**Tracked floor-cleaning crawler with water jets and vacuum recovery**

**Who needs it**
- Contractors who strip paint, rubber and oil from hall floors, car parks and runways. Hand lances are slow, tire the operator and leave dirty water behind.
- The operator steers from a desk outside the work area.

**Volume**
- 40 machines a year

**Performance**
- Cleans a path at least 350 mm wide in one pass
- Travels at 9 m/min or more
- Crosses floor joints and lips up to 4 mm
- Lifts its cleaning tool at least 50 mm clear of the floor
- Carries 5 kg of hose weight and drag at the tool
- Lights its own work area

**Size and mass**
- At work: at most 1,900 mm long, 700 mm wide and 400 mm high
- At most 150 kg without hoses outside the machine

**Connections, all given**
- Water: 1,000 bar, 43 l/min, filtered to 2 micron; M24 x 1.5 with 24 degree cone, on a hose with a 26 mm ferrule
- Vacuum: flange DN50 PN6; the extractor moves up to 83 l/s
- Power: 48 V DC, 860 W, by tether with data and stop lines

**Safety and abuse**
- A stop at the desk cuts drive power and dumps the water pressure
- Pressure is dumped before the tool leaves the floor
- Slurry may seal the tool to the floor; the machine must still be able to lift it
- A tow point takes 1,500 N, to haul back a stalled machine
- A snagged water hose must not load its pressure joint with the machine's pull

**Environment**
- Spray, grit and paint slurry; IP65
- No bore narrower than 40 mm between the tool and the vacuum flange

**Design reasoning**

## Four jets have to cover 350 mm

At 1,000 bar water leaves a nozzle at √(2 × 10⁸ / 1,000) = 447 m/s. A 0.75 mm nozzle then passes about 11 l/min, so the pump feeds four. A fixed row of four would cut four thin lines, so the jets must sweep. I put them on a rotor at 210 mm radius, which gives a 420 mm path. At 1,000 rpm and 10.5 m/min the machine advances 2.6 mm between jets.

The jets push back with at most 0.717 kg/s × 447 m/s = 320 N. The head must stay down against that.

## Where the head goes

A head between the tracks would keep the machine short. The shroud needs 90 mm outside the jets on each side for castors and skirt. With tracks only 100 mm wide, the 700 mm limit leaves 500 mm, and so a 320 mm path. That misses the target.

The 600 mm head therefore rides ahead on an arm, and the tracks run mostly on cleaned floor. The hull is 160 mm wide between two 150 mm tracks, 470 mm over the tracks.

## Keeping the head down, and getting it up

A head fixed to the arm would follow the hull's pitching. Instead it stands on four castors, tilts 10 degrees each way on its pins, and rises or sinks 15 mm without the lift moving.

The lever bar that joins arm to lever runs in slots, pressed rearward and down by a spring of 80 N/mm. Fitted 7 mm short, the spring gives 560 N, or 560 × 68 / 340 = 112 N at the head's pins. At the low end of the slots this falls to 65 N. With about 320 N of head and arm weight, 385 N still stands against the jets' 320 N.

Slurry can seal the skirt. One spring-loaded relief disc under a 62 mm opening would pass the extractor's 83 l/s only at 2.95 kPa and fully open, and the skirt would pull with 834 N. I use two, one on each side. At 2.3 kPa each opens 5.7 mm and passes about 0.61 × π × 62 mm × 5.7 mm × 62 m/s = 42 l/s, so the pull is 2.3 kPa × 0.283 m² = 651 N. Tipping the head about its front castors, with their wheels turned forward, then takes (651 + 284 + 49) N × 197 / 277 × 0.34 m = 238 Nm, and the arm's weight up to 18 more. The 4 kN screw actuator works on a lever of 90 mm at full lift and 118 mm at work height, where it can give 472 Nm. The screw locks itself.

Two limit switches on the lever are in series with the dump valve. The bar opens them before the slots' ends lift the head.

## Turning the rotor at 1,000 bar

Jets that lean could spin the rotor alone, but seal drag would then set the speed. The nozzles lean 2.2 degrees and give 320 × sin 2.2° × 0.21 = 2.6 Nm. At 1,000 rpm the water takes 3.3 Nm and the seals and air up to 0.8, so a motor must add 1.5. A 0.68 Nm motor on a 16:48 toothed belt gives 2.0 Nm. At 300 rpm it brakes.

A contact seal on the 15 mm spindle would see 100 MPa × 0.79 m/s, and wear quickly. I use a floating, hardened sleeve with a 0.010 mm radial gap, which the pressure closes to about 0.0065 mm. It leaks an estimated 1.8 l/min, which leaves by drains; lip seals keep it out of the bearings. That leaves the jets 41.2 l/min, and so about 1,000 × (41.2 / 44)² = 880 bar. The gap depends on the 2 micron filter.

The suction line crosses the head's centre, so the water comes down a column 90 mm to one side and crosses to the spindle through a short tube. Most of the pressure parts are tempered 420 steel with a yield of 600 MPa. The jet arms are drawn 316 tube, 14 mm outside with a 6 mm bore. Their seal grooves thin them to 8.6 mm, where the hoop stress reaches 100 × (18.5 + 9) / (18.5 − 9) = 289 MPa, or 389 with the water's pressure on the bore added, against a yield of 515. The spindle's nose pushes with 15.4 kN on four M6 screws, 191 MPa each.

## Track drives in a narrow hull

Half the hull is 72 mm wide inside, and a motor with its brake is 110 mm long. The motors therefore lie lengthwise in sealed boxes inside the track loops. Each 200 W motor drives a 100:1 right-angle gearbox and a 14:28 chain.

A gearbox directly on the wheel would see the 170 Nm peak against its 100 Nm rating. The chain halves that to 85. Rated output is 0.64 × 200 × 0.7 = 90 Nm, taken as 85. At 112 mm effective radius two tracks could pull 1,520 N, more than the 1,275 N that the machine weighs.

The wheel rims reach back over the bearing housings, so the track's centre line falls between the two bearings. The rims are acetal, with an open hole under each pocket through which the drive lugs push grit.

## Debris, hoses and leads

The suction line keeps a bore of at least 48 mm from elbow to flange; there 83 l/s moves at up to 46 m/s. It runs over the hull, clear of the tracks.

A cleat grips the water hose's ferrule behind the union and is meant to take the pull of a snag. The tether plugs into a socket behind the hull, whose pigtail enters the rear wall through a gland. Leads to the head follow the arm and hang in slack loops at both pivots. Drives and interface board sit on an aluminium tray that passes their heat to the floor of the bay.

## Making 40 a year

No part that we make earns a mould at this volume; the tracks are moulded to order by a track maker. The hull, arm and shroud are laser-cut 304, bent or rolled where needed and TIG welded; pivot bores are reamed in line afterwards. Shafts and water parts are turned and milled, and sealing lands ground. The edges where water passages cross are rounded and polished. The belt guard is printed in ASA, in two halves.

Bought parts include tracks, motors, gearboxes, chains, actuator, drives, bearings, seals, castors, nozzles and hoses.

## Assembly and service

The hull is welded and passivated first. Gearmotors and wheel hubs are built aside and bolted on, then chains, arm and electronics follow. The idlers slide back 32 mm so that the tracks' lugs pass over the rims, then forward to tension them. The head is built and pinned on last.

For a new belt the guard's halves come off between the jet arms. One screw under the swivel's cap frees the rotor.

## Check against the brief

- **Path:** met, 420 mm.
- **Speed:** met, 10.5 m/min at the motors' rated speed.
- **Lips of 4 mm:** not met yet on slurry. At a working vacuum of 1.9 kPa two front castors would need about 240 N together. On slurry with a friction of 0.3 the tracks have about 250 N, and the hoses take some of it, 49 N at the brief's 5 kg. The skirt therefore stands 1.8 mm above the floor, where the vacuum is about 1.0 kPa: 1.8 mm × 1,885 mm × 0.6 × 41 m/s = 83 l/s. A 40 mm wheel climbs 4 mm with 0.75 of its load, so this saves 0.9 kPa × 0.283 m² / 2 × 0.75 = 96 N and leaves a need of 144 N. The sloping arm also presses the front castors down as it pushes, which may use up the pull that is left. The skirt adds drag, as it must bend over the lip's upper 2.2 mm. The climb has to be tested, and how well slurry is still picked up.
- **Lift:** met. The lowest edge stands 63 mm above the floor with the head locked to the arm, and higher when it hangs free.
- **Hose load of 5 kg:** met, included in the lift's 256 Nm, of 472 Nm available.
- **Light:** two 3 W lamps; brightness to be tested.
- **Size:** met, 1,672 x 614 x 356 mm.
- **Mass:** estimated at 130 kg; to be weighed.
- **Power:** to be tested. Track and rotor motors give 610 W, or about 760 W drawn at 80 % efficiency, plus 20 W for lamps and brakes. The rotor is unloaded while the head lifts.
- **Connections:** met, with M24 x 1.5, a 24 degree cone and a 26 mm cleat; a DN50 PN6 flange with four 14 mm holes on 110 mm; and a 25 A tether plug for 860 W / 48 V = 18 A, with 8 poles for data and stop lines.
- **Stop and dump:** provided by two monitored relay channels and the limit switches; to be tested. A dump before the head lifts isn't shown yet: from the switches to the slots' ends the lift takes only 1.5 mm / (12 mm/s × 68 / 118) = 0.2 s. The controller must pause it there until the pressure has gone, which isn't in the model yet.
- **Sealed head:** to be tested. The lift has the torque. With one relief disc a pull of 830 N at the pins, 375 mm ahead of the idlers' axes, would make 311 Nm and come close to tipping the hull forward. With two it is 984 N × 197 / 277 = 700 N, which makes 262 Nm. The vacuum left and the hull's margin against tipping have to be measured.
- **Tow point:** to be pull-tested. The eye sees only 1,500 N / (2 × 13 × 6 mm²) = 10 MPa, but the 3 mm rear wall that its plate is welded to sees far more, which must be worked out first.
- **Snagged hose:** not shown. The cleat's plastic shells give more than the steel union, which may still take much of the pull. Its share must be worked out, and then pull-tested.
- **IP65:** to be tested.
- **Debris passage:** met, 48 mm.

Weak spots I accept: the head has no roll axis, so it follows cross slopes poorly. A dip deeper than about 8 mm starts to press the limit switches and may dump the pressure. The track tensioners have no recoil spring.

One I don't accept: the edges where the water passages cross are estimated at 430 MPa. They are rounded and polished for that reason, but still need a proof test. One set must also be cycled from zero to 1,000 bar for several times its planned life, since a proof test doesn't show fatigue and other sets may crack sooner.

## What holds up its release

The hull's margin against tipping must be measured, the lift's pause for the dump added and tested, the union's share of a snag worked out and pull-tested, and the water parts proof-tested and cycled, before the machine is released.

The climb over lips stays missed on slurry until a trial shows how far the arm's push loads the front castors. The model has no remedy for that load yet, beyond the castors' stems, which can raise the skirt further. If that isn't enough, the castors need larger wheels.

design.py (build123d, millimetres) builds the pieces and their assembly, and ends with product, the parts list, where each made piece names the folder of its shop programs. Its other words: bodies: what moves as one, the first standing still; joins: how the copies of a body hold; joints: a tree, each at 0 in the pose drawn; stops: copies that meet at the end of a range; loops: pins that close a linkage; couples: gears, screws, belts and cables; followers: pushed along until they touch; rolls: how it runs on the floor; springs: their two ends; cables: drawn only; order: each copy with the way it comes from, and how far; show: about six seconds of the product at work; along: threaded on before the wire is fixed; slings: cloth or cord fast to two bodies; yearly: how many are made in a year; spec: the ratings, loads, sizes and flows of such a product; drives: what moves each axis; tools: tool points with their payload. Part 1 of 5:

FILE: design.py
"""Tracked water-jetting floor crawler. x: its left, y: rearward, z: up; the origin is on the floor under the head's centre."""
import math
from functools import cache

from build123d import *


# ---------------------------------------------------------------- sizes
SIDES = (1, -1)  # left, right
SHEET, PLATE, HEAVY = 3, 6, 8
GASKET, GASKET_SET = 3, 2  # foam as cut, and as squeezed down to the spacer rings
SPACER, SMALL_SPACER, SEAL_WASHER = (7, 10), (4.5, 7), 1  # bore and outside of those rings; thickness
PITCH = {3: 0.5, 4: 0.7, 5: 0.8, 6: 1, 8: 1.25, 10: 1.5, 12: 1.75}
CLEAR = {3: 3.4, 4: 4.5, 5: 5.5, 6: 6.6, 8: 9, 10: 11}
FINE = 1.5  # pitch of the water and gland threads
EDGE_BREAK = 0.3  # on the cut edges of the long plates, the shroud's lower rim and the deck's relief openings; small pieces are tumbled
LEAD_IN = 20  # the slope of every edge that a seal is pushed over

# Hull
HULL_OUT = 80
HULL_IN = HULL_OUT - HEAVY
HULL_FRONT, HULL_REAR, HULL_BOTTOM, HULL_TOP = 392, 1200, 52, 206
NOSE_Y, NOSE_R, FLOOR_Z = 350, 20, 59  # the floor's nose stays behind the skirt of a head that hangs at its lowest
BEND_R = 4  # inside, on the brake
BULKHEAD_Y = 690
BULKHEAD_GLANDS = [(x, z) for x in (46, -46) for z in (100, 160)]
WINDOW_Y, CABLE_WINDOW = 756, (88, 80, 16)  # length, height, corner
LID_FRONT, LID_REAR, LID_RIM, LID_SPANS = 470, 1164, 18, 7  # the lid ends short of the couplings, so that it lifts off
LID_STUD_X = HULL_IN - LID_RIM / 2
LID_STUD_Y = [LID_FRONT + LID_RIM / 2 + k * (LID_REAR - LID_FRONT - LID_RIM) / LID_SPANS for k in range(LID_SPANS + 1)]
LID_STUDS = [(s * LID_STUD_X, y) for s in SIDES for y in LID_STUD_Y]
CLIP_Y = (LID_STUD_Y[1], LID_STUD_Y[-2])  # pressure hose clips, under two lid nuts
LID_TOP = HULL_TOP + GASKET_SET + SHEET
POST_FOOT = 172
TETHER_GLAND, TETHER_HOLE, TETHER_SOCKET, TOW_EYE = (36, 140), 20.5, (48, 1272, 88), (1328, 88)
PANEL_HOLE = 24.5  # for the tether's socket and the water coupling
WATER_INLET, INLET_PITCH, INLET_T, UNION_L = (-42, 1258, 188), 30, 10, 38  # M24 x 1.5, 24 degree cone; it points down between the tracks, under the suction flange
CLEAT_AT, CLEAT_W, CLEAT_L, CLEAT_H, CLEAT_BORE, CLEAT_PITCH = 95, 59, 30, 21, 26, 40  # DIN 3015-1 size 4, on the supply hose's ferrule
PAD_L, PAD_T, CHEEK_Z = 34, 12, (84, 170)

# Running gear
TRACK_X, TRACK_W, BELT_T, TREAD_H = 160, 150, 8, 14
AXLE_Z, IDLER_Y, WHEELBASE = 130, 455, 645
SPROCKET_Y = IDLER_Y + WHEELBASE
WHEEL_R = AXLE_Z - TREAD_H - BELT_T
TRACK_PITCHES, POCKETS, TREADS, CROWN = 34, 12, 26, 12
LUG_W, LUG_H, LUG_BASE, LUG_TIP = 30, 10, 24, 14  # drive lugs inside the track
RIM_W, RIM_BORE, RIM_BOLT_R, RIM_BOLTS = 30, 96, 60, 6
RIM_SLEEVE, SLEEVE_SEAT, RIM_WASHER = 14, 5, (8.4, 24, 2)  # steel sleeves take the bolts' preload and dowel the rims to the drum
POCKET_DEPTH, POCKET_FLOOR, POCKET_CORNER = LUG_W / 2 + 1, WHEEL_R - LUG_H - 2, 4.5
MUD_HOLE, MUD_HOLE_R = 24, 88  # under each pocket, open to both sides
DRUM_D, DRUM_W, DISC_D, DISC_SCREW_R = 148, 36, 146, 26
DRUM_BOSS, DRUM_FLANGE_T, DRUM_SCREW_R = 40, 5, 41  # the keyed steel hub in the drum
DRUM_X = TRACK_X + RIM_W
WHEEL_SEAT = DRUM_X - DRUM_FLANGE_T - HULL_OUT
SHAFT_D, SEAL_LAND, SHAFT_END = 25, 32, -38  # along the shaft, 0 is the side plate's outer face
SEAL_ENTRY = 29.3  # the lead-in starts inside the free lip
WHEEL_JOURNAL, HUB_FIT = SHAFT_D + 0.01, SHAFT_D - 0.02  # k5 for bearings 6205, and g6 for the hubs
HUB_FLANGE_D, HUB_FLANGE_T, HUB_PILOT, HUB_D, HUB_END = 116, 16, 62, 68, 104
HUB_BOLTS = [(a * 20, b * 44) for a in SIDES for b in SIDES]
HUB_THREADS = [(b, a) for a, b in HUB_BOLTS]  # an idler's housing is turned a quarter and drawn on from inside
HUB_RING_D = 72  # O-ring groove
WHEEL_BEARINGS = (8, 80)
TAKE_UP = (-12, 32)  # the idler's travel: forward to tension the track, and back until its lugs pass over the rims
JACK_X, JACK_Y, JACK_T, JACK_L = 93, 546, 8, 60
SLIDE_T = 4  # the idler's screw heads stay outside the arm plates
WHEEL_KEY, SPROCKET_KEY, PINION_KEY, MOTOR_KEY = (8, 7, 36), (8, 7, 22), (6, 6, 20), (5, 5, 20)  # DIN 6885
WHEEL_KEY_Z, PINION_KEY_Z, SPROCKET_KEY_Z = WHEEL_SEAT + 20, SHAFT_END + 11, SHAFT_END + SPROCKET_KEY[2] / 2
SPROCKET_SEAT = (*SPROCKET_KEY[:2], SPROCKET_KEY[2] + SPROCKET_KEY[0])  # open at the shaft's end, for a square-ended key
ROLLER_D, ROLLER_Y = 40, (506, 665, 875, 964)
ROLLER_Z = AXLE_Z - WHEEL_R + ROLLER_D / 2 - 0.5  # they bear on the rubber
TOE_SCREWS, TOE_R = [(y, ROLLER_Z + 4) for y in (576, 602)], 13  # the front roller's arm comes off to let the idler pass

# Side boxes
BOX_Y, BOX_L, BOX_H, BOX_OUT = 785, 322, 138, 199
COVER_L, COVER_BOTTOM, COVER_TOP = 330, 32, 201
FRAME_OUT = BOX_OUT + HEAVY
BOX_WINDOW = (294, 104)
COVER_SCREWS = [(y, 191) for y in (634, 670, 805, 860, 936)] + [(y, 69) for y in (634, 755, 936)]
COVER_BOLTS = [(700, 69), (850, 69)]
GUIDE_L, GUIDE_W, GUIDE_STUDS, GUIDE_SEAT = 240, 60, (-80, 80), 16
GUIDE_H = WHEEL_R - BOX_H / 2 - 0.5

# Track drive: 200 W motor, 100:1 gearbox, 08B-1 chain
CHAIN_P, CHAIN_LINKS, CHAIN_ROLLER, CHAIN_CENTRES = 12.7, 56, 8.5, 219.9  # 0.5 short of taut
CHAIN_PIN, CHAIN_W, CHAIN_CLIP = 4.45, 17, 3.9  # ISO 606: the pin, its length, and what the connecting link adds on its clip's side
PINION_TEETH, SPROCKET_TEETH, TOOTH_W, SPROCKET_W = 14, 28, 7.2, 22
SPROCKET_BACK, GEARBOX_COLLAR = SHAFT_END + SPROCKET_W, -7  # a spacer behind each sprocket sets it in line
GEARBOX_Y, GEARBOX_RATIO, GEARBOX_PILOT, CHAIN_TAKE_UP = SPROCKET_Y - CHAIN_CENTRES, 100, 50, 6  # the gearbox slides forward to tension the chain
GEARBOX_BOLTS = [(a * 36, b * 42) for a in SIDES for b in SIDES]
PINION_HUB, SPROCKET_HUB = 41, 50
CHAIN_GUARD_T, CHAIN_GUARD_Y, CHAIN_GUARD_Z, CHAIN_GUARD_STUDS = 1.5, (836, 1168), (66, 198), [(935, 130), (1005, 112), (1005, 148)]
GUARD_SHIM, GUARD_POST_L = 1, 25  # the chain's lane
CHAIN_GUARD_X = HULL_IN - GUARD_SHIM - GUARD_POST_L - CHAIN_GUARD_T
TIE_Y, TIE_Z = (850, 905), (84, 104)  # holes for the ties that keep the cables below the pinion's hub
MOTOR_X, MOTOR_FACE, MOTOR_L, MOTOR_BOLT_R, BRAKE_L, BRAKE_BOLT_R = 130, 120, 80, 35, 30, 23
MOTOR_Y = GEARBOX_Y - MOTOR_FACE

# Electronics bay
TRAY_W, TRAY_FRONT, TRAY_REAR = 106, 704, 1143
TRAY_STUDS = [(s * 47, y) for s in SIDES for y in (795, 930)]  # the rear pair stands close behind the pinions, out of the chains' sag
DRIVE_Y, DRIVE_SCREW_X, DRIVE_PLUG_X, DRIVE_H = (753, 788, 823, 858), 35, 14, 66
RESISTOR_Y, RESISTOR_L, RESISTOR_H, RESISTOR_FOOT, RESISTOR_LUG = 720, 50, 15, 2, 36
RESISTOR_HOLES = [(s * 19.85, s * 10.7) for s in SIDES]
BOARD_W, BOARD_L, BOARD_T, BOARD_Y, STANDOFF = 82, 264, 1.6, 1010, 8
BOARD_HOLES = [(s * 37, y) for s in SIDES for y in (-127, -42, 42, 127)]
PLUGS = {"supply": (18, 114), "tether": (-16, 114), "drive 1": (-22, -120), "drive 2": (-7.5, -120), "drive 3": (7.5, -120), "drive 4": (22, -120),
         "left brake": (33, -82), "right brake": (-33, -82), "lamp": (33, -60), "switches": (-33, -62), "resistor": (33, -22)}  # on the board
TRAY_TOP = FLOOR_Z + PLATE
BOARD_Z = TRAY_TOP + STANDOFF

# Arm
PIVOT, FLOAT = (420, 230), (80, 125)
PIVOT_BOSS = PIVOT[0] - HULL_FRONT
LIFT_RANGE, FLOAT_RANGE, HEAVE_RANGE = (-5, 25), 10, 2.5  # the heave lets the head rise and sink by 15
ARM_IN, ARM_END_R, ARM_NOSE, ARM_KNEE = 52, 30, (60, 188), (140, 146)
ARM_OUT = ARM_IN + HEAVY
ARM_SPACERS, CABLE_POSTS, LEVER_BAR, POST_L = [(80, 178), (142, 192)], [(232, 196), (300, 222), (358, 204)], (388, 170), 18
PIN_D, BUSH_D, BUSH_L, BUSH_FLANGE, PIN_PLAY = 20, 23, 10, 1.5, 0.04
TUBE_D, TUBE_SPIGOT, TUBE_END, ARM_HUB_L, PIN_SCREW = 34, 30, 50, 18, 4
PIN_SCREW_X, PIN_FLAT = HULL_IN + HEAVY / 2, 1  # a set screw in each side plate holds the pivot pin
BAR_D, BAR_SPIGOT, BAR_PLAY, BAR_LUG_R = 20, 12, 0.2, 15  # the lever bar hangs in a lug of each arm plate, between the tracks
SPRING_WIRE, SPRING_D, SPRING_COILS, SPRING_FREE, SPRING_L = 4.5, 26, 4.5, 47, 40  # 80 N/mm: 560 N, or 110 N at the head
SHOE_D, SHOE_TOP, SPRING_PILOT, PILOT_L = 27, 13, 16.5, 6
LIMIT_X, LIMIT_D, LIMIT_L, LIMIT_LUG, LIMIT_LUG_W = 35, 12, 36, 17, 22  # a limit switch behind each end of the lever bar, and its lug
PLUNGER_GAP, PLUNGER_OUT, PLUNGER_RUN = 1.5, 3, 2.5
ROD_PIN, BASE_PIN, FORK_IN, SMALL_PIN = (350, 112), (660, 112), 14, 12
BASE_W, BASE_H, BASE_T, BASE_BOLTS = 52, 74, 12, [(0, BASE_PIN[1] + s * 25) for s in SIDES]  # the actuator's base
STROKE = (-12, 48)

# Head
HEAD_D, DECK_TOP, DECK_ROUND, WALL_BOTTOM = 600, 98, 1, 18
DECK_Z = DECK_TOP - SHEET
SKIRT_T, SKIRT_BOTTOM, SKIRT_TOP, SEAM = 4, 1.8, 40, 0.2  # this gap leaves a working vacuum of about 1.0 kPa
STRIPS, STRIP_L, STRIP_H, STRIP_T, STRIP_Z = 12, 100, 16, 2, 27
STRIP_R = HEAD_D / 2 + SKIRT_T
SCREW_ANGLES = [(k + 0.5) * 180 / STRIPS for k in range(2 * STRIPS)]
TOP_L, TOP_W, TOP_T, TONGUE_Y = 460, 160, 6, 152
TOP_Z = DECK_TOP + TOP_T
CUT_OUT_X, CUT_OUT_D = 166, 66
RELIEF_BORE, RELIEF_D, RELIEF_T, RELIEF_LIFT = 62, 70, 2, 10  # the floor of each cut-out, left and right, is a relief valve's disc
RELIEF_POSTS, RELIEF_POST_D, RELIEF_POST_L, RELIEF_SPIGOT = (43, 3, 60), 8, 22, 6  # circle, number, first angle
RELIEF_WIRE, RELIEF_SPRING_D, RELIEF_COILS, RELIEF_FREE, RELIEF_SPRING_L = 0.6, 10, 9, 31, RELIEF_POST_L - RELIEF_T
SWITCH_AT, SWITCH_THREAD, SWITCH_H = (-21, 125), 20, 38  # vacuum switch
BRACKET_IN, BRACKET_T, BRACKET_Y, BRACKET_TOP, LOCK = 62, 10, (58, 145), 168, (104, 158)
LOCK_D, LOCK_SHANK, LOCK_BEND, LOCK_HANDLE, LOCK_LEAN, LOCK_THREAD = 12, 18, 18, 34, 22, 17
LOCK_HOLE, LOCK_DEPTH = 12.5, 4  # its tip's seat in the arm plate
LOCK_OPEN, LOCK_OUT = 3 * 360, 10 * 360  # the turns that free the float, and that take the lock out
CASTOR_R, CASTOR_ANGLES, CASTOR_Z, CASTOR_BRACKET = 259, (45, 135, 225, 315), 68, (22, 48)  # its reach inward, and its width
CASTOR_D, CASTOR_W, CASTOR_TRAIL, CASTOR_AXLE = 40, 18, 14, 6  # the wheel
CASTOR_CROWN, CASTOR_HEX, CASTOR_STUD, CASTOR_TOP, CASTOR_NUT = 43, 54, 12, 82, 6  # the stem is screwed up or down by 3 to set the skirt's gap

# Water column
COLUMN_X, COLUMN_FLANGE, COLUMN_D, COLUMN_H, COLUMN_SCREW_R, COLUMN_PILOT = 90, 84, 60, 43, 36, 30
RISER_H, STEM_H, FLATS = 46, 56, 27
RISER_Z = TOP_Z + COLUMN_H
STEM_Z = RISER_Z + RISER_H
BLOCK_Z, BLOCK_W, BLOCK_H, BLOCK_FRONT, BLOCK_ROUND = STEM_Z + STEM_H, 48, 42, -18, 10
GLAND_D, GLAND_THREAD, GLAND_DRILL, CONE_D, CONE_ANGLE, WEEP_D, WEEP_Z = 18, 10, 12.5, 11, 60, 2.5, 11  # the hose's cone seat and its weep hole
HOSE_END_H = 18  # of its ferrule, above the block
SEAL_D, SMALL_SEAL_D, RING_SET, NOSE_PLAY = 14, 11, 1.2, 0.05  # static water joints: an O-ring of 1.5 cord and a back-up ring
NOSE_D, WATER_D, WATER_TUBE, WATER_BORE = SEAL_D - NOSE_PLAY, 7, 14, 6
PORT_THREAD, PORT_DRILL, PORT_DEPTH, NOSE_THREAD, NOSE_L, RING_AT = 13.5, 16, 25, 12, 24, 20.5
COLUMN_DEPTH, RISER_NOSE_L, RISER_RING_AT = 22.5, 22, 19.5  # the column base's port and the riser's nose end well above the cross passage
PLINTH_DEPTH, SPINDLE_NOSE_L, SPINDLE_RING_AT = 7, 6, 3.5  # the plinth's seal bore and the spindle's nose in it end well below that passage
SMALL_NOSE_L, SMALL_RING_AT, SMALL_SEAL_L = 11, 2.5, 8  # a tube's end, from its tip, and its seal bore
CROSS_Z, CROSS_DEPTH, CROSS_PITCH, TRANSFER_PLAY, TRANSFER_FLATS = 14, 22, 1, 1.5, 12  # the cross passage above the top plate
PLINTH_H, PLINTH_R, PLINTH_W, PLINTH_END = 26, 45, 48, 38
TRANSFER_X = PLINTH_END - PORT_DEPTH + TRANSFER_PLAY
TRANSFER_L = COLUMN_X - COLUMN_D / 2 + CROSS_DEPTH - TRANSFER_PLAY - TRANSFER_X

# Rotor motor
BELT_CENTRES, MOTOR_ANGLE, BELT_TAKE_UP = 56.7, 170, (-2, 1)  # the motor slides on the plinth to tension the belt
JET_MOTOR = (BELT_CENTRES * math.cos(math.radians(MOTOR_ANGLE)), BELT_CENTRES * math.sin(math.radians(MOTOR_ANGLE)))
CAN_D, CAN_H, CAN_FLANGE_T, CAN_SCREW_R, CAN_SCREW_ANGLES, CAP_H, CAP_SCREW_R = 72, 41, 5, 41, (70, 110, 250, 290), 8, 33  # angles count from the belt's line
PLUG_R, PLUG_ANGLE, PLUG_THREAD, VENT_Z, VENT_ANGLES = 21, 230, 12, 33, (45, 225)
CAN_Z = TOP_Z + PLINTH_H
STATOR_D, STATOR_Z, STATOR_L, JET_BEARINGS, JET_FLOAT = 60, 7, 25, (-14, 37), 0.4  # above the plinth
CAN_FLOOR, CAN_NOSE, CAN_NOSE_Z, JET_SEAL_Z, MOTOR_HOLE = 3, 32, -25, -23, 37  # the nose that holds the lower bearing and the seal
JET_SEAT, CAP_SEAT, SWIVEL_SEAT, GLUE_GAP = 26.01, 25.99, 27.99, 0.06  # H7 for the lower bearing 6000, which floats; N7 for the upper, and for the 6902
JET_JOURNAL, PULLEY_BORE, PULLEY_FIT, SET_SCREW_FLAT = 10.01, 8, 7.98, 3.3  # m5 and f6
PLINTH_RING_D, CAP_RING_Z = 71.5, CAN_H - 2  # O-rings

# Swivel and rotor
SPINDLE_D, SPINDLE_FLANGE, SPINDLE_SCREW_R = 15, 54, 18
SPINDLE_FIT, SPINDLE_COLLAR, SPINDLE_CROSS, END_PLAY = SPINDLE_D - 0.01, 18, 5, 0.2  # g6: the rotor draws off with its bearings
BODY_Z, BODY_D, BODY_H, BODY_SHOULDER, BODY_SPIGOT, BODY_BOSS, BOSS_H, PORT_Z = 15, 80, 73, 59, 36, 40, 27, 39
NECK_D, NECK_Z, NECK_ENTRY = 60, 49, 57.5  # the land for the belt guard's seal
SWIVEL_BEARINGS, SWIVEL_LIPS, LIP_SEAT = (7, 61.5), (19.5, 56), 25
LOW_DRAIN, LOW_DRAIN_Z, HIGH_DRAIN, HIGH_DRAIN_Z, DRAIN_SLOPE, DRAIN_ANGLES = 3, 21.1, 4, 53.5, 30, (45, 225)  # the upper ones run down between the arms, away from the belt
DRAIN_SPOT_D, DRAIN_SPOT_DEPTH = 8, 3  # a spot face square to each sloping drain, on which its drill starts
SLEEVE_D, SLEEVE_L, SLEEVE_BORE, SLEEVE_RING, SLEEVE_SLOT, FEED_D, FEED_W = 22, 28, 15.01, 8.5, 4, 17, 8  # the gap seal; its O-rings lie above and below the ports
ENTRY_D, SLEEVE_ENTRY, RING_FEED_W, CLIP_GROOVE, CLIP_W, SHIM_T = 24, 23.2, 7, 25.2, 1.2, 1  # the O-rings pass the drains and grooves without touching them
JET_ARMS, HOLDER_R, HOLDER_L, HOLDER_W, HOLDER_DROP, NOZZLE_R = (45, 135, 225, 315), 175, 46, 24, 18, 210
NOZZLE_SEAT = 11  # the depth of the face for its copper washer
CANT = 2.2  # the nozzle's port is machined at this angle; keys under two flats of the arm hold the holder level
ARM_PLAY, ARM_FLAT, ARM_FLAT_L = FINE / 2, 6, 10  # each thread is turned home, and back until its flat lies level
KEY_W, KEY_T, KEY_PROUD, KEY_RING_SCREW_R, KEY_SCREWS = 8, 3, 0.03, 26, [(6, s * 7) for s in SIDES]
BELT_P, BELT_TEETH, BELT_W, BIG_TEETH, SMALL_TEETH, BELT_LINE = 5, 57, 9, 48, 16, 0.57  # HTD 5M
PULLEY_Z, PULLEY_W, PULLEY_SCREW_R, PULLEY_SCREW_ANGLE, GROOVE_W, GROOVE_DEPTH = BODY_Z + BODY_SHOULDER, 12, 24, 22.5, 3.4, 2.3
PULLEY_HUB, PULLEY_TOP = 17, PULLEY_Z + 21
PULLEY_PHASE = (MOTOR_ANGLE - JET_ARMS[0]) % (360 / BIG_TEETH)
GUARD_Z, GUARD_R, GUARD_WALL, GUARD_FLOOR = 65, (49.5, 28.5), 5, 3
GUARD_SEAL, GUARD_LIP, GUARD_BOSS = (NECK_D, 70, 7), 1.2, 76
EAR_R, EAR_SEAT, EARS = 8, 9.5, ((0, 56, 115), (BELT_CENTRES, 35, 65))  # each ear's pulley, radius and angle
LUG_T, LUG_L, LUG_SCREW = 6, 14, (7.5, 13)  # at both ends of the guard's joint; the screw's distance from the wall, and its height

# Suction line: 51 mm hose
HOSE_BORE, HOSE_D, HOSE_ROOT, CUFF_D, CUFF_L, SUCTION_BORE = 51, 61, 54, 64, 26, 48
BARB_D, BARB_L, CLAMP_W = 53, 4, 20
ELBOW_Y, ELBOW_D, ELBOW_RISE, ELBOW_R, ELBOW_ANGLE, TAIL_COLLAR = -208, 63.5, 14, 64, 45, 4
PIPE_Z, PIPE_FRONT, PIPE_RUN, PIPE_R, PIPE_ANGLE = 258, 24, 98, 210, 15
TAIL_SLEEVE, TAIL_SOCKET = 20, 14
FOOT_Y, FOOT_SCREW_X, STAY_T = 63, 14, 12
COLLAR_D, COLLAR_FRONT, COLLAR_REAR = 60, 47, PIPE_FRONT + PIPE_RUN - 1
STUB_Z, COUPLER_Y, STUB_Y, FLANGE_Y = 273, 1125, 1149, 1245
STUB_D, STUB_GROOVE, CAM_R, CAM_AT = 63, 56.5, 11, 21.5  # 2 inch cam-lock adapter, EN 14420-7: its hollow groove lies CAM_AT behind the nose
CAM_W, CAM_PIN_D, CAM_PIN = 10, 6, (41.5, 47)
FLANGE_D, FLANGE_T, FLANGE_PCD, FLANGE_HOLE = 140, 16, 110, 14  # EN 1092-1 DN50 PN6
REAR_HOSE = [(345, 298), (440, 301), (550, 281), (677, 256), (830, 245), (930, 247), (1027, 266)]
LAMP_W, LAMP_H, LAMP_L, LAMP_Y, LAMP_Z, LAMP_X, LAMP_D = 68, 44, 45, -48, 315, 17, 22
LAMP_SCREWS = [(a * 26, b * 14) for a in SIDES for b in SIDES]
LAMP_BEVEL, LAMP_SIDE_SCREWS = 6, [(s * 11, LAMP_L - 12) for s in SIDES]  # they blank the threads for a guard

X, Y, Z = Vector(1, 0, 0), Vector(0, 1, 0), Vector(0, 0, 1)
UP = (Align.CENTER, Align.CENTER, Align.MIN)
DOWN = (Align.CENTER, Align.CENTER, Align.MAX)
CUT = Mode.SUBTRACT


# ---------------------------------------------------------------- features
def polar(r, angle):
    return r * math.cos(math.radians(angle)), r * math.sin(math.radians(angle))


def ring_of(r, count, start=0):
    return [polar(r, start + 360 * k / count) for k in range(count)]


def at(origin, z_dir=Z, x_dir=None):
    """A place: its origin, where the piece's z points, and where its x points."""
    z_dir = Vector(z_dir).normalized()
    return Location(Plane(origin, x_dir if x_dir is not None else (Y if abs(z_dir.X) > 0.999 else X - z_dir * z_dir.X), z_dir))


def radial(angle, r, z):
    """A place on a cylinder, its z pointing outward and its y up."""
    return at((*polar(r, angle), z), (*polar(1, angle), 0), (*polar(1, angle + 90), 0))


def half_section(points):
    """The sketch of a turned shape from its corners (diameter, z), or (diameter, z, chamfer)."""
    plain, corners = [Vector(p[0] / 2, p[1]) for p in points], []
    for k, p in enumerate(points):
        near = (plain[k - 1], plain[(k + 1) % len(points)])
        corners += [plain[k] + (q - plain[k]).normalized() * p[2] for q in near] if len(p) > 2 else [plain[k]]
    with BuildSketch(Plane.XZ) as section:
        Polygon(*corners, align=None)
    return section.sketch


def turned(*points):
    revolve(half_section(points), Axis.Z)


def tip(d):
    """The height of a 118 degree drill point."""
    return d / 2 / math.tan(math.radians(59))


def lead(small, large):
    """The length of a seal's lead-in between two diameters."""
    return (large - small) / 2 / math.tan(math.radians(LEAD_IN))


def bored(places, *points):
    """A stepped hole at each place, its mouth at z = 0."""
    cutter = Solid.revolve(half_section(points).face(), 360, Axis.Z)
    add([p * cutter for p in places], mode=CUT)


def drilled(places, d, depth):
    bored(places, (0, 2), (d, 2), (d, -depth), (0, -depth - tip(d)))


def tapped(places, d, depth):
    """A blind thread, drilled three pitches deeper."""
    core, end = round(d - PITCH[d] + 0.001, 1), depth + 3 * PITCH[d]
    bored(places, (0, 0), (d, 0), (d, -depth), (core, -depth), (core, -end), (0, -end - tip(core)))


def slots(d, points, travel):
    """Slots in the sketch at hand; a screw at each point can move along x from travel[0] to travel[1]."""
    with Locations(*[(x + sum(travel) / 2, y) for x, y in points]):
        SlotCenterToCenter(travel[1] - travel[0], d, mode=CUT)


def holes(d, points):
    """Round holes in the sketch at hand."""
    with Locations(*points):
        Circle(d / 2, mode=CUT)


def belt_line(r0, r1, centre):
    """The sketch that two circles and their outer tangents enclose; the first circle is at the origin."""
    far, way = math.hypot(*centre), math.degrees(math.atan2(centre[1], centre[0]))
    lean = math.degrees(math.acos((r0 - r1) / far))
    with BuildSketch() as outline:
        Circle(r0)
        with Locations(centre):
            Circle(r1)
        Polygon(polar(r0, way - lean), Vector(centre) + polar(r1, way - lean), Vector(centre) + polar(r1, way + lean), polar(r0, way + lean), align=None)
    return outline.sketch


def round_two_wheels(r0, teeth0, r1, teeth1, centres, count, start=0):
    """Places for the links of a chain or the teeth of a belt, y pointing outward; the first wheel is at the origin, the second on +x."""
    lean = math.degrees(math.acos((r0 - r1) / centres))
    first, second = teeth0 * (180 - lean) / 360, teeth1 * lean / 360
    run, places = count / 2 - first - second, []
    for k in range(count):
        step = (k + start) % count
        half, side = (step, 1) if step <= count / 2 else (count - step, -1)
        if half <= first:
            angle = 180 - half * 360 / teeth0
            spot = Vector(polar(r0, angle))
        elif half <= first + run:
            angle, part = lean, (half - first) / run
            spot = Vector(polar(r0, lean)) * (1 - part) + (Vector(centres, 0) + polar(r1, lean)) * part
        else:
            angle = (count / 2 - half) * 360 / teeth1
            spot = Vector(centres, 0) + polar(r1, angle)
        places.append(Location((spot.X, side * spot.Y), side * angle - 90))
    return places


def keyseat(d, z, key):
    """A round-ended seat in a shaft along z, on its +x side."""
    width, height, length = key
    with BuildSketch(Plane((d / 2 - height / 2 - 0.5, 0, z), Z, X)) as seat:
        SlotOverall(length, width)
    extrude(seat.sketch, height, mode=CUT)


def keyway(d, key, z0, z1):
    """The groove for that key through a hub, on its +x side."""
    with Locations((0, 0, z0)):
        Box(d / 2 + key[1] / 2 - 0.2, key[0], z1 - z0, align=(Align.MIN, Align.CENTER, Align.MIN), mode=CUT)


def hexagon(flats, z0, z1, mode=Mode.ADD):
    with BuildSketch(Plane.XY.offset(z0)) as outline:
        RegularPolygon(flats / 2, 6, major_radius=False)
    extrude(outline.sketch, z1 - z0, mode=mode)


def spanner_flats(z0, z1):
    with Locations(*[(0, s * (FLATS / 2 + 5), z0) for s in SIDES]):
        Box(40, 10, z1 - z0, align=UP, mode=CUT)


def ring_groove(seal, z):
    """Corners of the groove for an O-ring at z, with the water above it and its back-up ring below."""
    return [(seal - NOSE_PLAY, z - 2), (seal - 2 * RING_SET, z - 2), (seal - 2 * RING_SET, z + 1), (seal - NOSE_PLAY, z + 1)]


def nose(d, z, way, length=NOSE_L, ring=RING_AT):
    """Corners of a threaded nose with its O-ring groove, from a shoulder at z outward."""
    steps = [(d - 2.4, 0), (d - 2.4, 3), (d, 3), (d, NOSE_THREAD, 1), (NOSE_D, NOSE_THREAD), *ring_groove(SEAL_D, ring), (NOSE_D, length, 0.5)]
    return [(p[0], z + way * p[1], *p[2:]) for p in steps]


def water_tube(length):
    """A tube with a sealing nose at each end, and a thread behind each nose."""
    d = SMALL_SEAL_D - NOSE_PLAY
    end = [(WATER_TUBE, -SMALL_NOSE_L, 0.8), (d, -SMALL_NOSE_L), *ring_groove(SMALL_SEAL_D, -SMALL_RING_AT), (d, 0, 0.5), (WATER_BORE, 0)]
    turned(*[(p[0], -p[1], *p[2:]) for p in end[::-1]], *[(p[0], length + p[1], *p[2:]) for p in end])


def port(d, z, depth=PORT_DEPTH):
    """Corners of the port that takes such a nose, from its mouth at z downward."""
    return [(d, z), (d, z - PORT_THREAD), (d - FINE, z - PORT_THREAD), (d - FINE, z - PORT_DRILL), (SEAL_D, z - PORT_DRILL, 0.7), (SEAL_D, z - depth)]


def tube_thread(depth):
    """How deep a tube's port is tapped."""
    return depth - SMALL_NOSE_L + 0.5


def tube_port(places, reach, depth=PORT_DEPTH, pitch=FINE):
    """Thread and seal bore for a water tube; the passage is drilled on to reach."""
    core, tap, drill = WATER_TUBE - pitch, tube_thread(depth), depth - SMALL_SEAL_L
    bored(places, (0, 2), (WATER_TUBE, 2), (WATER_TUBE, -tap), (core, -tap), (core, -drill), (SMALL_SEAL_D, -drill, 0.4), (SMALL_SEAL_D, -depth),
          (WATER_BORE, -depth), (WATER_BORE, -reach), (0, -reach - tip(WATER_BORE)))


# ---------------------------------------------------------------- hull: upright plates are sketched as they stand, y or x to the right and z up
def make_side_plate():
    with BuildPart() as plate:
        with BuildSketch() as outline:
            Polygon((HULL_FRONT, HULL_BOTTOM), (HULL_REAR + 4, HULL_BOTTOM), (HULL_REAR + 4, HULL_TOP), (LID_FRONT, HULL_TOP),
                    Vector(PIVOT) + polar(PIVOT_BOSS, 40), (HULL_FRONT, PIVOT[1]), align=None)
            fillet(outline.vertices().sort_by_distance((HULL_FRONT, HULL_BOTTOM))[0], 6)
            with Locations(PIVOT):
                Circle(PIVOT_BOSS)
            holes(PIN_D, [PIVOT])
            holes(HUB_PILOT + 0.3, [(SPROCKET_Y, AXLE_Z)])
            holes(8, [(SPROCKET_Y + a, AXLE_Z + b) for a, b in HUB_BOLTS])
            slots(GEARBOX_PILOT + 0.3, [(GEARBOX_Y, AXLE_Z)], (-CHAIN_TAKE_UP, 0))
            holes(6, [(GEARBOX_Y + a, AXLE_Z + b) for a, b in GEARBOX_BOLTS])
            slots(HUB_PILOT + 0.3, [(IDLER_Y, AXLE_Z)], TAKE_UP)
            front, rear = sorted({a for a, b in HUB_BOLTS})
            slots(CLEAR[8], [(IDLER_Y, AXLE_Z + b) for a, b in HUB_BOLTS if a == front], (front + TAKE_UP[0], rear + TAKE_UP[1]))
            with Locations((WINDOW_Y, AXLE_Z)):
                RectangleRounded(*CABLE_WINDOW, mode=CUT)
        extrude(amount=HEAVY)
        with Locations(at((*PIVOT, HEAVY / 2), Y)):
            Cylinder(PIN_SCREW / 2, PIVOT_BOSS + 1, align=UP, mode=CUT)
    return plate.part


def make_tub():
    """Floor and rear wall in one; z = 0 is the floor's upper face."""
    top = HULL_TOP - PLATE - FLOOR_Z
    with BuildPart() as tub:
        with BuildSketch(Plane.YZ) as section:
            Polygon((NOSE_Y, -SHEET), (HULL_REAR, -SHEET), (HULL_REAR, top), (HULL_REAR - SHEET, top), (HULL_REAR - SHEET, 0), (NOSE_Y, 0), align=None)
            fillet(section.vertices().sort_by_distance((HULL_REAR, -SHEET))[0], BEND_R + SHEET)
            fillet(section.vertices().sort_by_distance((HULL_REAR - SHEET, 0))[0], BEND_R)
        extrude(amount=HULL_IN, both=True)
        fillet(tub.edges().filter_by(Axis.Z).group_by(Axis.Y)[0], NOSE_R)
        with Locations(at((TETHER_GLAND[0], HULL_REAR, TETHER_GLAND[1] - FLOOR_Z), Y)):
            Hole(TETHER_HOLE / 2, SHEET)
    return tub.part


def make_bulkhead():
    with BuildPart() as wall:
        with BuildSketch():
            with Locations((0, FLOOR_Z)):
                Rectangle(2 * HULL_IN, HULL_TOP - PLATE - FLOOR_Z, align=(Align.CENTER, Align.MIN))
            holes(16, BULKHEAD_GLANDS)
            holes(CLEAR[8], BASE_BOLTS)
        extrude(amount=PLATE)
    return wall.part


def open_bays():
    """The openings before and behind the bulkhead, in the sketch at hand."""
    middle = BULKHEAD_Y + PLATE / 2
    for front, rear in ((LID_FRONT + LID_RIM, middle - LID_RIM / 2), (middle + LID_RIM / 2, LID_REAR - LID_RIM)):
        with Locations((0, (front + rear) / 2)):
            RectangleRounded(2 * (HULL_IN - LID_RIM), rear - front, 8, mode=CUT)


def lid_outline(hole_d):
    with BuildSketch() as outline:
        with Locations((0, (LID_FRONT + LID_REAR) / 2)):
            RectangleRounded(2 * HULL_OUT - 4, LID_REAR - LID_FRONT - 2, 4)
        holes(hole_d, LID_STUDS)
    return outline.sketch


def make_lid_rim():
    with BuildPart() as rim:
        with BuildSketch():
            with Locations((0, LID_FRONT)):
                Rectangle(2 * HULL_IN, HULL_REAR - LID_FRONT, align=(Align.CENTER, Align.MIN))
            open_bays()
        extrude(amount=PLATE)
    return rim.part


def make_lid_gasket():
    with BuildPart() as gasket:
        with BuildSketch():
            add(lid_outline(SPACER[1] + 0.5))
            open_bays()
        extrude(amount=GASKET)
    return gasket.part


def make_lid():
    with BuildPart() as lid:
        extrude(lid_outline(CLEAR[5] + 0.5), SHEET)
    return lid.part


def make_actuator_base():
    """Its lugs are welded on and reamed, and the actuator is pinned to them, before it is bolted to the bulkhead."""
    with BuildPart() as base:
        with BuildSketch():
            with Locations((0, BASE_PIN[1])):
                RectangleRounded(BASE_W, BASE_H, 6)
            holes(8, BASE_BOLTS)
        extrude(amount=BASE_T)
    return base.part


def make_actuator_lug():
    back = BULKHEAD_Y - BASE_T - BASE_PIN[0]
    with BuildPart() as lug:
        with BuildSketch() as outline:
            Polygon((-16, -14), (back, -30), (back, 30), (-16, 14), align=None)
            fillet(outline.vertices().group_by(Axis.X)[0], 12)
            holes(SMALL_PIN, [(0, 0)])
        extrude(amount=PLATE)
    return lug.part


def make_jack_lug():
    with BuildPart() as lug:
        with BuildSketch() as outline:
            with Locations((HULL_OUT - JACK_X, 0)):
                Rectangle(26, 32, align=(Align.MIN, Align.CENTER))
            fillet(outline.vertices().group_by(Axis.X)[-1], 8)
            holes(10, [(0, 0)])
        extrude(amount=JACK_T)
    return lug.part


def make_rear_post():
    with BuildPart() as post:
        with BuildSketch():
            with Locations((0, POST_FOOT)):
                Rectangle(48, STUB_Z - POST_FOOT, align=(Align.CENTER, Align.MIN))
            with Locations((0, STUB_Z)):
                Circle(41)
            holes(STUB_D + 0.3, [(0, STUB_Z)])
        extrude(amount=PLATE)
    return post.part


RAIL_DROP, PAD_END = CLEAT_H + PAD_T, CLEAT_AT + PAD_L / 2


def on_inlet(back, up):
    """The (y, z) of a point that lies so far behind the water coupling's seat and so far above its axis."""
    return Vector(WATER_INLET[1:]) + Vector(back, up).rotate(Axis.Z, -INLET_PITCH)


def inlet_rail():
    """Corners of the upper edge that the tether anchor and the inlet cheek share: under the cleat's pad, clear of the spanner, and up beside the lug."""
    return [on_inlet(PAD_END, -RAIL_DROP), on_inlet(INLET_T, -RAIL_DROP), on_inlet(INLET_T, 0), on_inlet(0, 0)]


def make_inlet_lug():
    """It is welded between the inlet cheek and the tether anchor, with the coupling's axis at the origin."""
    r, right, left = 22, -HULL_IN - WATER_INLET[0], -PLATE / 2 - WATER_INLET[0]
    tangent = lambda x: math.degrees(math.acos(r / x))
    with BuildPart() as lug:
        with BuildSketch():
            Circle(r)
            Polygon((right, -RAIL_DROP), (left, -RAIL_DROP), (left, 0), polar(r, tangent(left)), polar(r, tangent(right)), (right, 0), align=None)
            holes(PANEL_HOLE, [(0, 0)])
        extrude(amount=INLET_T)
    return lug.part


def make_inlet_cheek():
    """It carries the right side plate on to the rear."""
    front, (low, high), rail = HULL_REAR + 4, CHEEK_Z, inlet_rail()
    with BuildPart() as cheek:
        with BuildSketch() as outline:
            Polygon((front, low), (rail[0].X, low), *rail, (front, high), align=None)
            fillet(outline.vertices().sort_by_distance((rail[0].X, low))[0], 10)
        extrude(amount=HEAVY)
    return cheek.part


CLEAT_SCREWS = [(s * CLEAT_PITCH / 2, 0) for s in SIDES]


def make_cleat_pad():
    """It ties the inlet cheek to the tether anchor, under the hose's cleat."""
    with BuildPart() as pad:
        with BuildSketch():
            with Locations((-HULL_OUT - WATER_INLET[0], 0)):
                RectangleRounded(HULL_OUT + PLATE / 2, PAD_L, 2, align=(Align.MIN, Align.CENTER))
            holes(6, CLEAT_SCREWS)
        extrude(amount=PAD_T)
    return pad.part


def make_socket_lug():
    """It stands out from the tether anchor, with the socket's axis at the origin."""
    r = 22
    with BuildPart() as lug:
        with BuildSketch():
            Circle(r)
            Rectangle(TETHER_SOCKET[0] - PLATE / 2, 2 * r, align=(Align.MAX, Align.CENTER))
            holes(PANEL_HOLE, [(0, 0)])
        extrude(amount=PLATE)
    return lug.part


def make_tether_anchor():
    """It rises as a rib behind the rear post, props the suction stub, and carries one side of the water inlet."""
    end, low, rib, top = TOW_EYE[0] + 20, TOW_EYE[1] - 24, FLANGE_Y - 8, STUB_Z - STUB_D / 2
    with BuildPart() as anchor:
        with BuildSketch() as outline:
            Polygon((HULL_REAR, low), (end, low), (end, TOW_EYE[1] + 8), *inlet_rail(), (rib, WATER_INLET[2]), (rib, top), (HULL_REAR + PLATE, top), (HULL_REAR + PLATE, POST_FOOT),
                    (HULL_REAR, POST_FOOT), align=None)
            fillet(outline.vertices().sort_by_distance((end, low))[0], 20)
            fillet(outline.vertices().group_by(Axis.X)[-1].sort_by(Axis.Y)[-1], 10)
            holes(14, [TOW_EYE])
        extrude(amount=PLATE)
    return anchor.part


CAM_X = STUB_GROOVE / 2 + CAM_R


def make_suction_stub():
    """Its nose has the hollow groove that the coupler's cams roll into."""
    length = FLANGE_Y + FLANGE_T - 4 - STUB_Y
    with BuildPart() as stub:
        turned((SUCTION_BORE, 0), (STUB_D, 0, 1), (STUB_D, length, 0.5), (SUCTION_BORE, length, 0.5))
        with Locations((0, 0, CAM_AT)):
            Torus(CAM_X, CAM_R, mode=CUT)
    return stub.part


def make_suction_flange():
    with BuildPart() as flange:
        turned((STUB_D + 0.3, 0, 0.5), (FLANGE_D, 0, 1.5), (FLANGE_D, FLANGE_T - 2, 1), (90, FLANGE_T - 2), (90, FLANGE_T), (STUB_D + 0.3, FLANGE_T, 0.5))
        with Locations(*ring_of(FLANGE_PCD / 2, 4, 45)):
            Hole(FLANGE_HOLE / 2)
    return flange.part


def make_box_wall():
    """Half of a side box's wall, a U standing on its outer face."""
    with BuildPart() as wall:
        with BuildSketch(Plane.XZ) as section:
            RectangleRounded(BOX_L, BOX_H, BEND_R + SHEET, align=(Align.CENTER, Align.MIN))
            with Locations((0, BOX_H / 2)):
                RectangleRounded(BOX_L - 2 * SHEET, BOX_H - 2 * SHEET, BEND_R, mode=CUT)
                Rectangle(BOX_L, BOX_H, align=(Align.CENTER, Align.MIN), mode=CUT)
        extrude(amount=HULL_OUT - BOX_OUT)
    return wall.part


def make_box_frame():
    """The box's outer rim; it carries the rollers."""
    front, rear, low, high, toe = BOX_Y - COVER_L / 2, BOX_Y + COVER_L / 2, ROLLER_Z - TOE_R, ROLLER_Z + TOE_R, TOE_SCREWS[0][0] - TOE_R
    with BuildPart() as frame:
        with BuildSketch() as outline:
            Polygon((toe, low), (ROLLER_Y[-1] + TOE_R, low), (ROLLER_Y[-1] + TOE_R, high), (rear, high + 16), (rear, COVER_TOP + 2), (front, COVER_TOP + 2),
                    (front, high + 32), (toe, high + 12), align=None)
            fillet(outline.vertices(), 6)
            with Locations((BOX_Y, AXLE_Z)):
                RectangleRounded(*BOX_WINDOW, 6, mode=CUT)
            holes(10, [(y, ROLLER_Z) for y in ROLLER_Y[1:]])
            holes(CLEAR[8], TOE_SCREWS)
            holes(4, COVER_SCREWS)
            holes(6, COVER_BOLTS)
        extrude(amount=HEAVY)
    return frame.part


def make_roller_arm():
    (y0, z0), (y1, z1) = (ROLLER_Y[0], ROLLER_Z), TOE_SCREWS[1]
    with BuildPart() as arm:
        with BuildSketch():
            with Locations((y0, z0)):
                add(belt_line(TOE_R, TOE_R + 2, (y1 - y0, z1 - z0)))
            holes(10, [(y0, z0)])
            holes(8, TOE_SCREWS)
        extrude(amount=HEAVY)
    return arm.part


def cover_outline(screw_d, bolt_d):
    with BuildSketch() as outline:
        with Locations((BOX_Y, COVER_BOTTOM)):
            RectangleRounded(COVER_L, COVER_TOP - COVER_BOTTOM, 4, align=(Align.CENTER, Align.MIN))
        with Locations(*[(y, ROLLER_Z - 10) for y in ROLLER_Y[1:3]]):
            SlotCenterToCenter(20, 26, rotation=90, mode=CUT)
        holes(screw_d, COVER_SCREWS)
        holes(bolt_d, COVER_BOLTS)
    return outline.sketch


def make_box_gasket():
    with BuildPart() as gasket:
        with BuildSketch():
            add(cover_outline(SMALL_SPACER[1] + 0.5, SPACER[1] + 0.5))
            with Locations((BOX_Y, AXLE_Z)):
                RectangleRounded(*BOX_WINDOW, 6, mode=CUT)
        extrude(amount=GASKET)
    return gasket.part


def make_box_cover():
    with BuildPart() as cover:
        extrude(cover_outline(4.8, 7), SHEET)  # coarse clearance, for a welded frame
    return cover.part


def make_tray():
    with BuildPart() as tray:
        with BuildSketch():
            with Locations((0, TRAY_FRONT)):
                RectangleRounded(TRAY_W, TRAY_REAR - TRAY_FRONT, 6, align=(Align.CENTER, Align.MIN))
            holes(SPACER[0], TRAY_STUDS)
            holes(4, [(s * DRIVE_SCREW_X, y) for s in SIDES for y in DRIVE_Y])
            holes(3, [(x, BOARD_Y + y) for x, y in BOARD_HOLES] + [(x, RESISTOR_Y + y) for x, y in RESISTOR_HOLES])
        extrude(amount=PLATE)
    return tray.part


def make_chain_guard():
    """A wall between a chain and the electronics; only the smooth hubs pass through it."""
    (front, rear), (low, high) = CHAIN_GUARD_Y, CHAIN_GUARD_Z
    with BuildPart() as guard:
        with BuildSketch():
            with Locations((front, low)):
                RectangleRounded(rear - front, high - low, 6, align=Align.MIN)
            with Locations((TRAY_STUDS[1][1], low)):
                RectangleRounded(14, 22, 3, mode=CUT)
            slots(PINION_HUB + 4, [(GEARBOX_Y, AXLE_Z)], (-CHAIN_TAKE_UP, 0))
            holes(SPROCKET_HUB + 4, [(SPROCKET_Y, AXLE_Z)])
            holes(CLEAR[5] + 0.5, CHAIN_GUARD_STUDS)
            holes(4, [(y, z) for y in TIE_Y for z in TIE_Z])
        extrude(amount=CHAIN_GUARD_T)
    return guard.part


def make_interface_board():
    with BuildPart() as board:
        with BuildSketch():
            Rectangle(BOARD_W, BOARD_L)
            holes(3.2, BOARD_HOLES)
        extrude(amount=BOARD_T)
    return board.part

# ---------------------------------------------------------------- wheels
def make_wheel_housing():
    inner, outer = WHEEL_BEARINGS[0], WHEEL_BEARINGS[1] + 15
    with BuildPart() as housing:
        turned((52, 1 - HEAVY, 0.5), (HUB_PILOT, 1 - HEAVY, 1), (HUB_PILOT, 0), (HUB_FLANGE_D, 0, 0.5), (HUB_FLANGE_D, HUB_FLANGE_T, 1), (HUB_D, HUB_FLANGE_T, 2),
               (HUB_D, HUB_END, 1), (47, HUB_END, 0.5), (47, outer), (52, outer), (52, inner), (55, inner), (55, inner - 2.1), (52, inner - 2.1))
        with Locations(*HUB_BOLTS):
            Hole(CLEAR[8] / 2)
        with Locations(*HUB_THREADS):
            Hole(4)
        with BuildSketch():
            Circle(HUB_RING_D / 2 + 1.5)
            Circle(HUB_RING_D / 2 - 1.5, mode=CUT)
        extrude(amount=1.6, mode=CUT)
    return housing.part


def make_bearing_spacer():
    length = WHEEL_BEARINGS[1] - WHEEL_BEARINGS[0] - 15
    with BuildPart() as spacer:
        turned((46, 0), (51.8, 0, 0.5), (51.8, length, 0.5), (46, length))
    return spacer.part


LAND_END = WHEEL_SEAT - lead(SEAL_ENTRY, SEAL_LAND)


def wheel_shaft(end):
    """Circlip groove, bearing seats, ground seal land with its lead-in, and wheel seat, from the inboard end outward."""
    inner, land, seat = WHEEL_BEARINGS[0], WHEEL_BEARINGS[1] + 15, WHEEL_SEAT
    top = seat + DRUM_FLANGE_T + DRUM_W - 0.5
    turned((0, end), (HUB_FIT, end, 1), (HUB_FIT, inner - 1.3), (23.9, inner - 1.3), (23.9, inner), (WHEEL_JOURNAL, inner), (WHEEL_JOURNAL, land), (SEAL_LAND, land, 0.5),
           (SEAL_LAND, LAND_END), (SEAL_ENTRY, seat), (HUB_FIT, seat), (HUB_FIT, top, 1), (0, top))
    tapped([Pos(0, 0, top)], 10, 23)
    keyseat(SHAFT_D, WHEEL_KEY_Z, WHEEL_KEY)


def make_drive_shaft():
    with BuildPart() as shaft:
        wheel_shaft(SHAFT_END)
        keyseat(SHAFT_D, SPROCKET_KEY_Z, SPROCKET_SEAT)
    return shaft.part


def make_idler_shaft():
    with BuildPart() as shaft:
        wheel_shaft(WHEEL_BEARINGS[0] - 5)
    return shaft.part


def spacer_tube(bore, outside, length):
    with BuildPart() as spacer:
        turned((bore, 0, 0.3), (outside, 0, 0.5), (outside, length, 0.5), (bore, length, 0.3))
    return spacer.part


def make_sprocket_spacer():
    """From the chain wheel to the shaft's circlip."""
    return spacer_tube(SHAFT_D + 0.2, 30, WHEEL_BEARINGS[0] - 1.2 - SPROCKET_BACK)


def make_pinion_spacer():
    """From the pinion to the collar of the gearbox's shaft."""
    return spacer_tube(20.2, 26, GEARBOX_COLLAR - SPROCKET_BACK)


def make_rim_sleeve():
    """The bolt is tightened on it, and the acetal only lies snug under the washer."""
    return spacer_tube(CLEAR[8], RIM_SLEEVE - PIN_PLAY, 2 * RIM_W + SLEEVE_SEAT)


LIGHTENING, DRUM_SCREWS = ring_of(54, RIM_BOLTS, 30), ring_of(DRUM_SCREW_R, RIM_BOLTS)


def make_drum_hub():
    """It takes the key's load, which aluminium wouldn't; its flange is the pilot for the rim."""
    with BuildPart() as hub:
        turned((SHAFT_D, -DRUM_FLANGE_T, 0.5), (RIM_BORE - 0.2, -DRUM_FLANGE_T, 1), (RIM_BORE - 0.2, 0), (DRUM_BOSS - 0.04, 0), (DRUM_BOSS - 0.04, DRUM_W, 0.8), (SHAFT_D, DRUM_W, 0.5))
        keyway(SHAFT_D, WHEEL_KEY, -DRUM_FLANGE_T, DRUM_W)
        with Locations(*DRUM_SCREWS):
            Hole(CLEAR[6] / 2)
    return hub.part


def make_drum():
    with BuildPart() as drum:
        turned((DRUM_BOSS, 0, 0.8), (DRUM_D, 0, 0.5), (DRUM_D, DRUM_W, 1), (DRUM_BOSS, DRUM_W, 0.5))
        tapped([at((*p, 0), -Z) for p in ring_of(RIM_BOLT_R, RIM_BOLTS)], 8, 21)
        with Locations(*ring_of(RIM_BOLT_R, RIM_BOLTS)):
            Cylinder(RIM_SLEEVE / 2, SLEEVE_SEAT, align=UP, mode=CUT)
        tapped([at((*p, 0), -Z) for p in DRUM_SCREWS], 6, 17)
        tapped([Pos(*p, DRUM_W) for p in ring_of(DISC_SCREW_R, 4)], 6, 15)
        drilled([Pos(*p, DRUM_W) for p in LIGHTENING], 24, 22)
    return drum.part


def rim_pocket():
    """One pocket for a drive lug, opening toward +x."""
    slope = (LUG_BASE - LUG_TIP) / 2 / LUG_H
    half = lambda r: LUG_BASE / 2 + 1 + (r - WHEEL_R) * slope
    with BuildSketch() as pocket:
        Polygon(*[(r, s * half(r)) for r, s in ((POCKET_FLOOR, 1), (POCKET_FLOOR, -1), (WHEEL_R + 6, -1), (WHEEL_R + 6, 1))], align=None)
        fillet(pocket.vertices().group_by(Axis.X)[0], POCKET_CORNER)
    return pocket.sketch


def make_rim_half():
    """Two of them face to face make a wheel; z = 0 is the track's middle. The lugs push grit through the pockets' open roots."""
    with BuildPart() as rim:
        turned((RIM_BORE, 0, 1), (2 * WHEEL_R, 0), (2 * WHEEL_R, RIM_W, 2), (RIM_BORE, RIM_W, 1))
        with BuildSketch():
            with PolarLocations(0, POCKETS):
                add(rim_pocket())
        extrude(amount=POCKET_DEPTH, mode=CUT)
        with PolarLocations(MUD_HOLE_R, POCKETS):
            Hole(MUD_HOLE / 2)
        with Locations(*ring_of(RIM_BOLT_R, RIM_BOLTS)):
            Hole(RIM_SLEEVE / 2)
    return rim.part


def make_face_disc():
    with BuildPart() as disc:
        with BuildSketch():
            Circle(DISC_D / 2)
            holes(CLEAR[10], [(0, 0)])
            holes(CLEAR[6], ring_of(DISC_SCREW_R, 4))
        extrude(amount=SHEET)
    return disc.part


def make_slide_block():
    with BuildPart() as block:
        with BuildSketch():
            RectangleRounded(66, 114, 10)
            holes(CLEAR[8], HUB_BOLTS)
        extrude(amount=SLIDE_T)
    return block.part


def make_roller():
    """z = 0 is the face that its screw stands on."""
    with BuildPart() as roller:
        turned((14, 1.1, 0.3), (22, 1.1, 0.5), (22, 6), (ROLLER_D, 6, 1.5), (ROLLER_D, 27, 1.5), (29, 27, 1), (29, 18.9), (14, 18.9, 0.3))
    return roller.part


def make_track_guide():
    floor = GUIDE_H - LUG_H - 3
    with BuildPart() as guide:
        Box(GUIDE_L, GUIDE_W, GUIDE_H, align=UP)
        chamfer(guide.edges().filter_by(Axis.Y).group_by(Axis.Z)[-1], 6)
        with Locations((0, 0, floor)):
            Box(GUIDE_L, LUG_W + 3, GUIDE_H, align=UP, mode=CUT)
        with Locations(*[(x, 0, floor) for x in GUIDE_STUDS]):
            CounterBoreHole(4, 10, floor - GUIDE_SEAT)
    return guide.part


# ---------------------------------------------------------------- arm
LOCK_SEAT = LOCK_DEPTH - tip(LOCK_HOLE - LOCK_D + 2)  # the lock's chamfered tip tightens in the drill's cone
BAR_R = math.dist(PIVOT, LEVER_BAR)
HEAVE_WAY = Vector(LEVER_BAR[1] - PIVOT[1], PIVOT[0] - LEVER_BAR[0]) / BAR_R  # the lever bar moves this way as the head rises
BRIDGE = Vector(LEVER_BAR) + HEAVE_WAY * (SHOE_TOP + SPRING_L + HEAVY / 2)
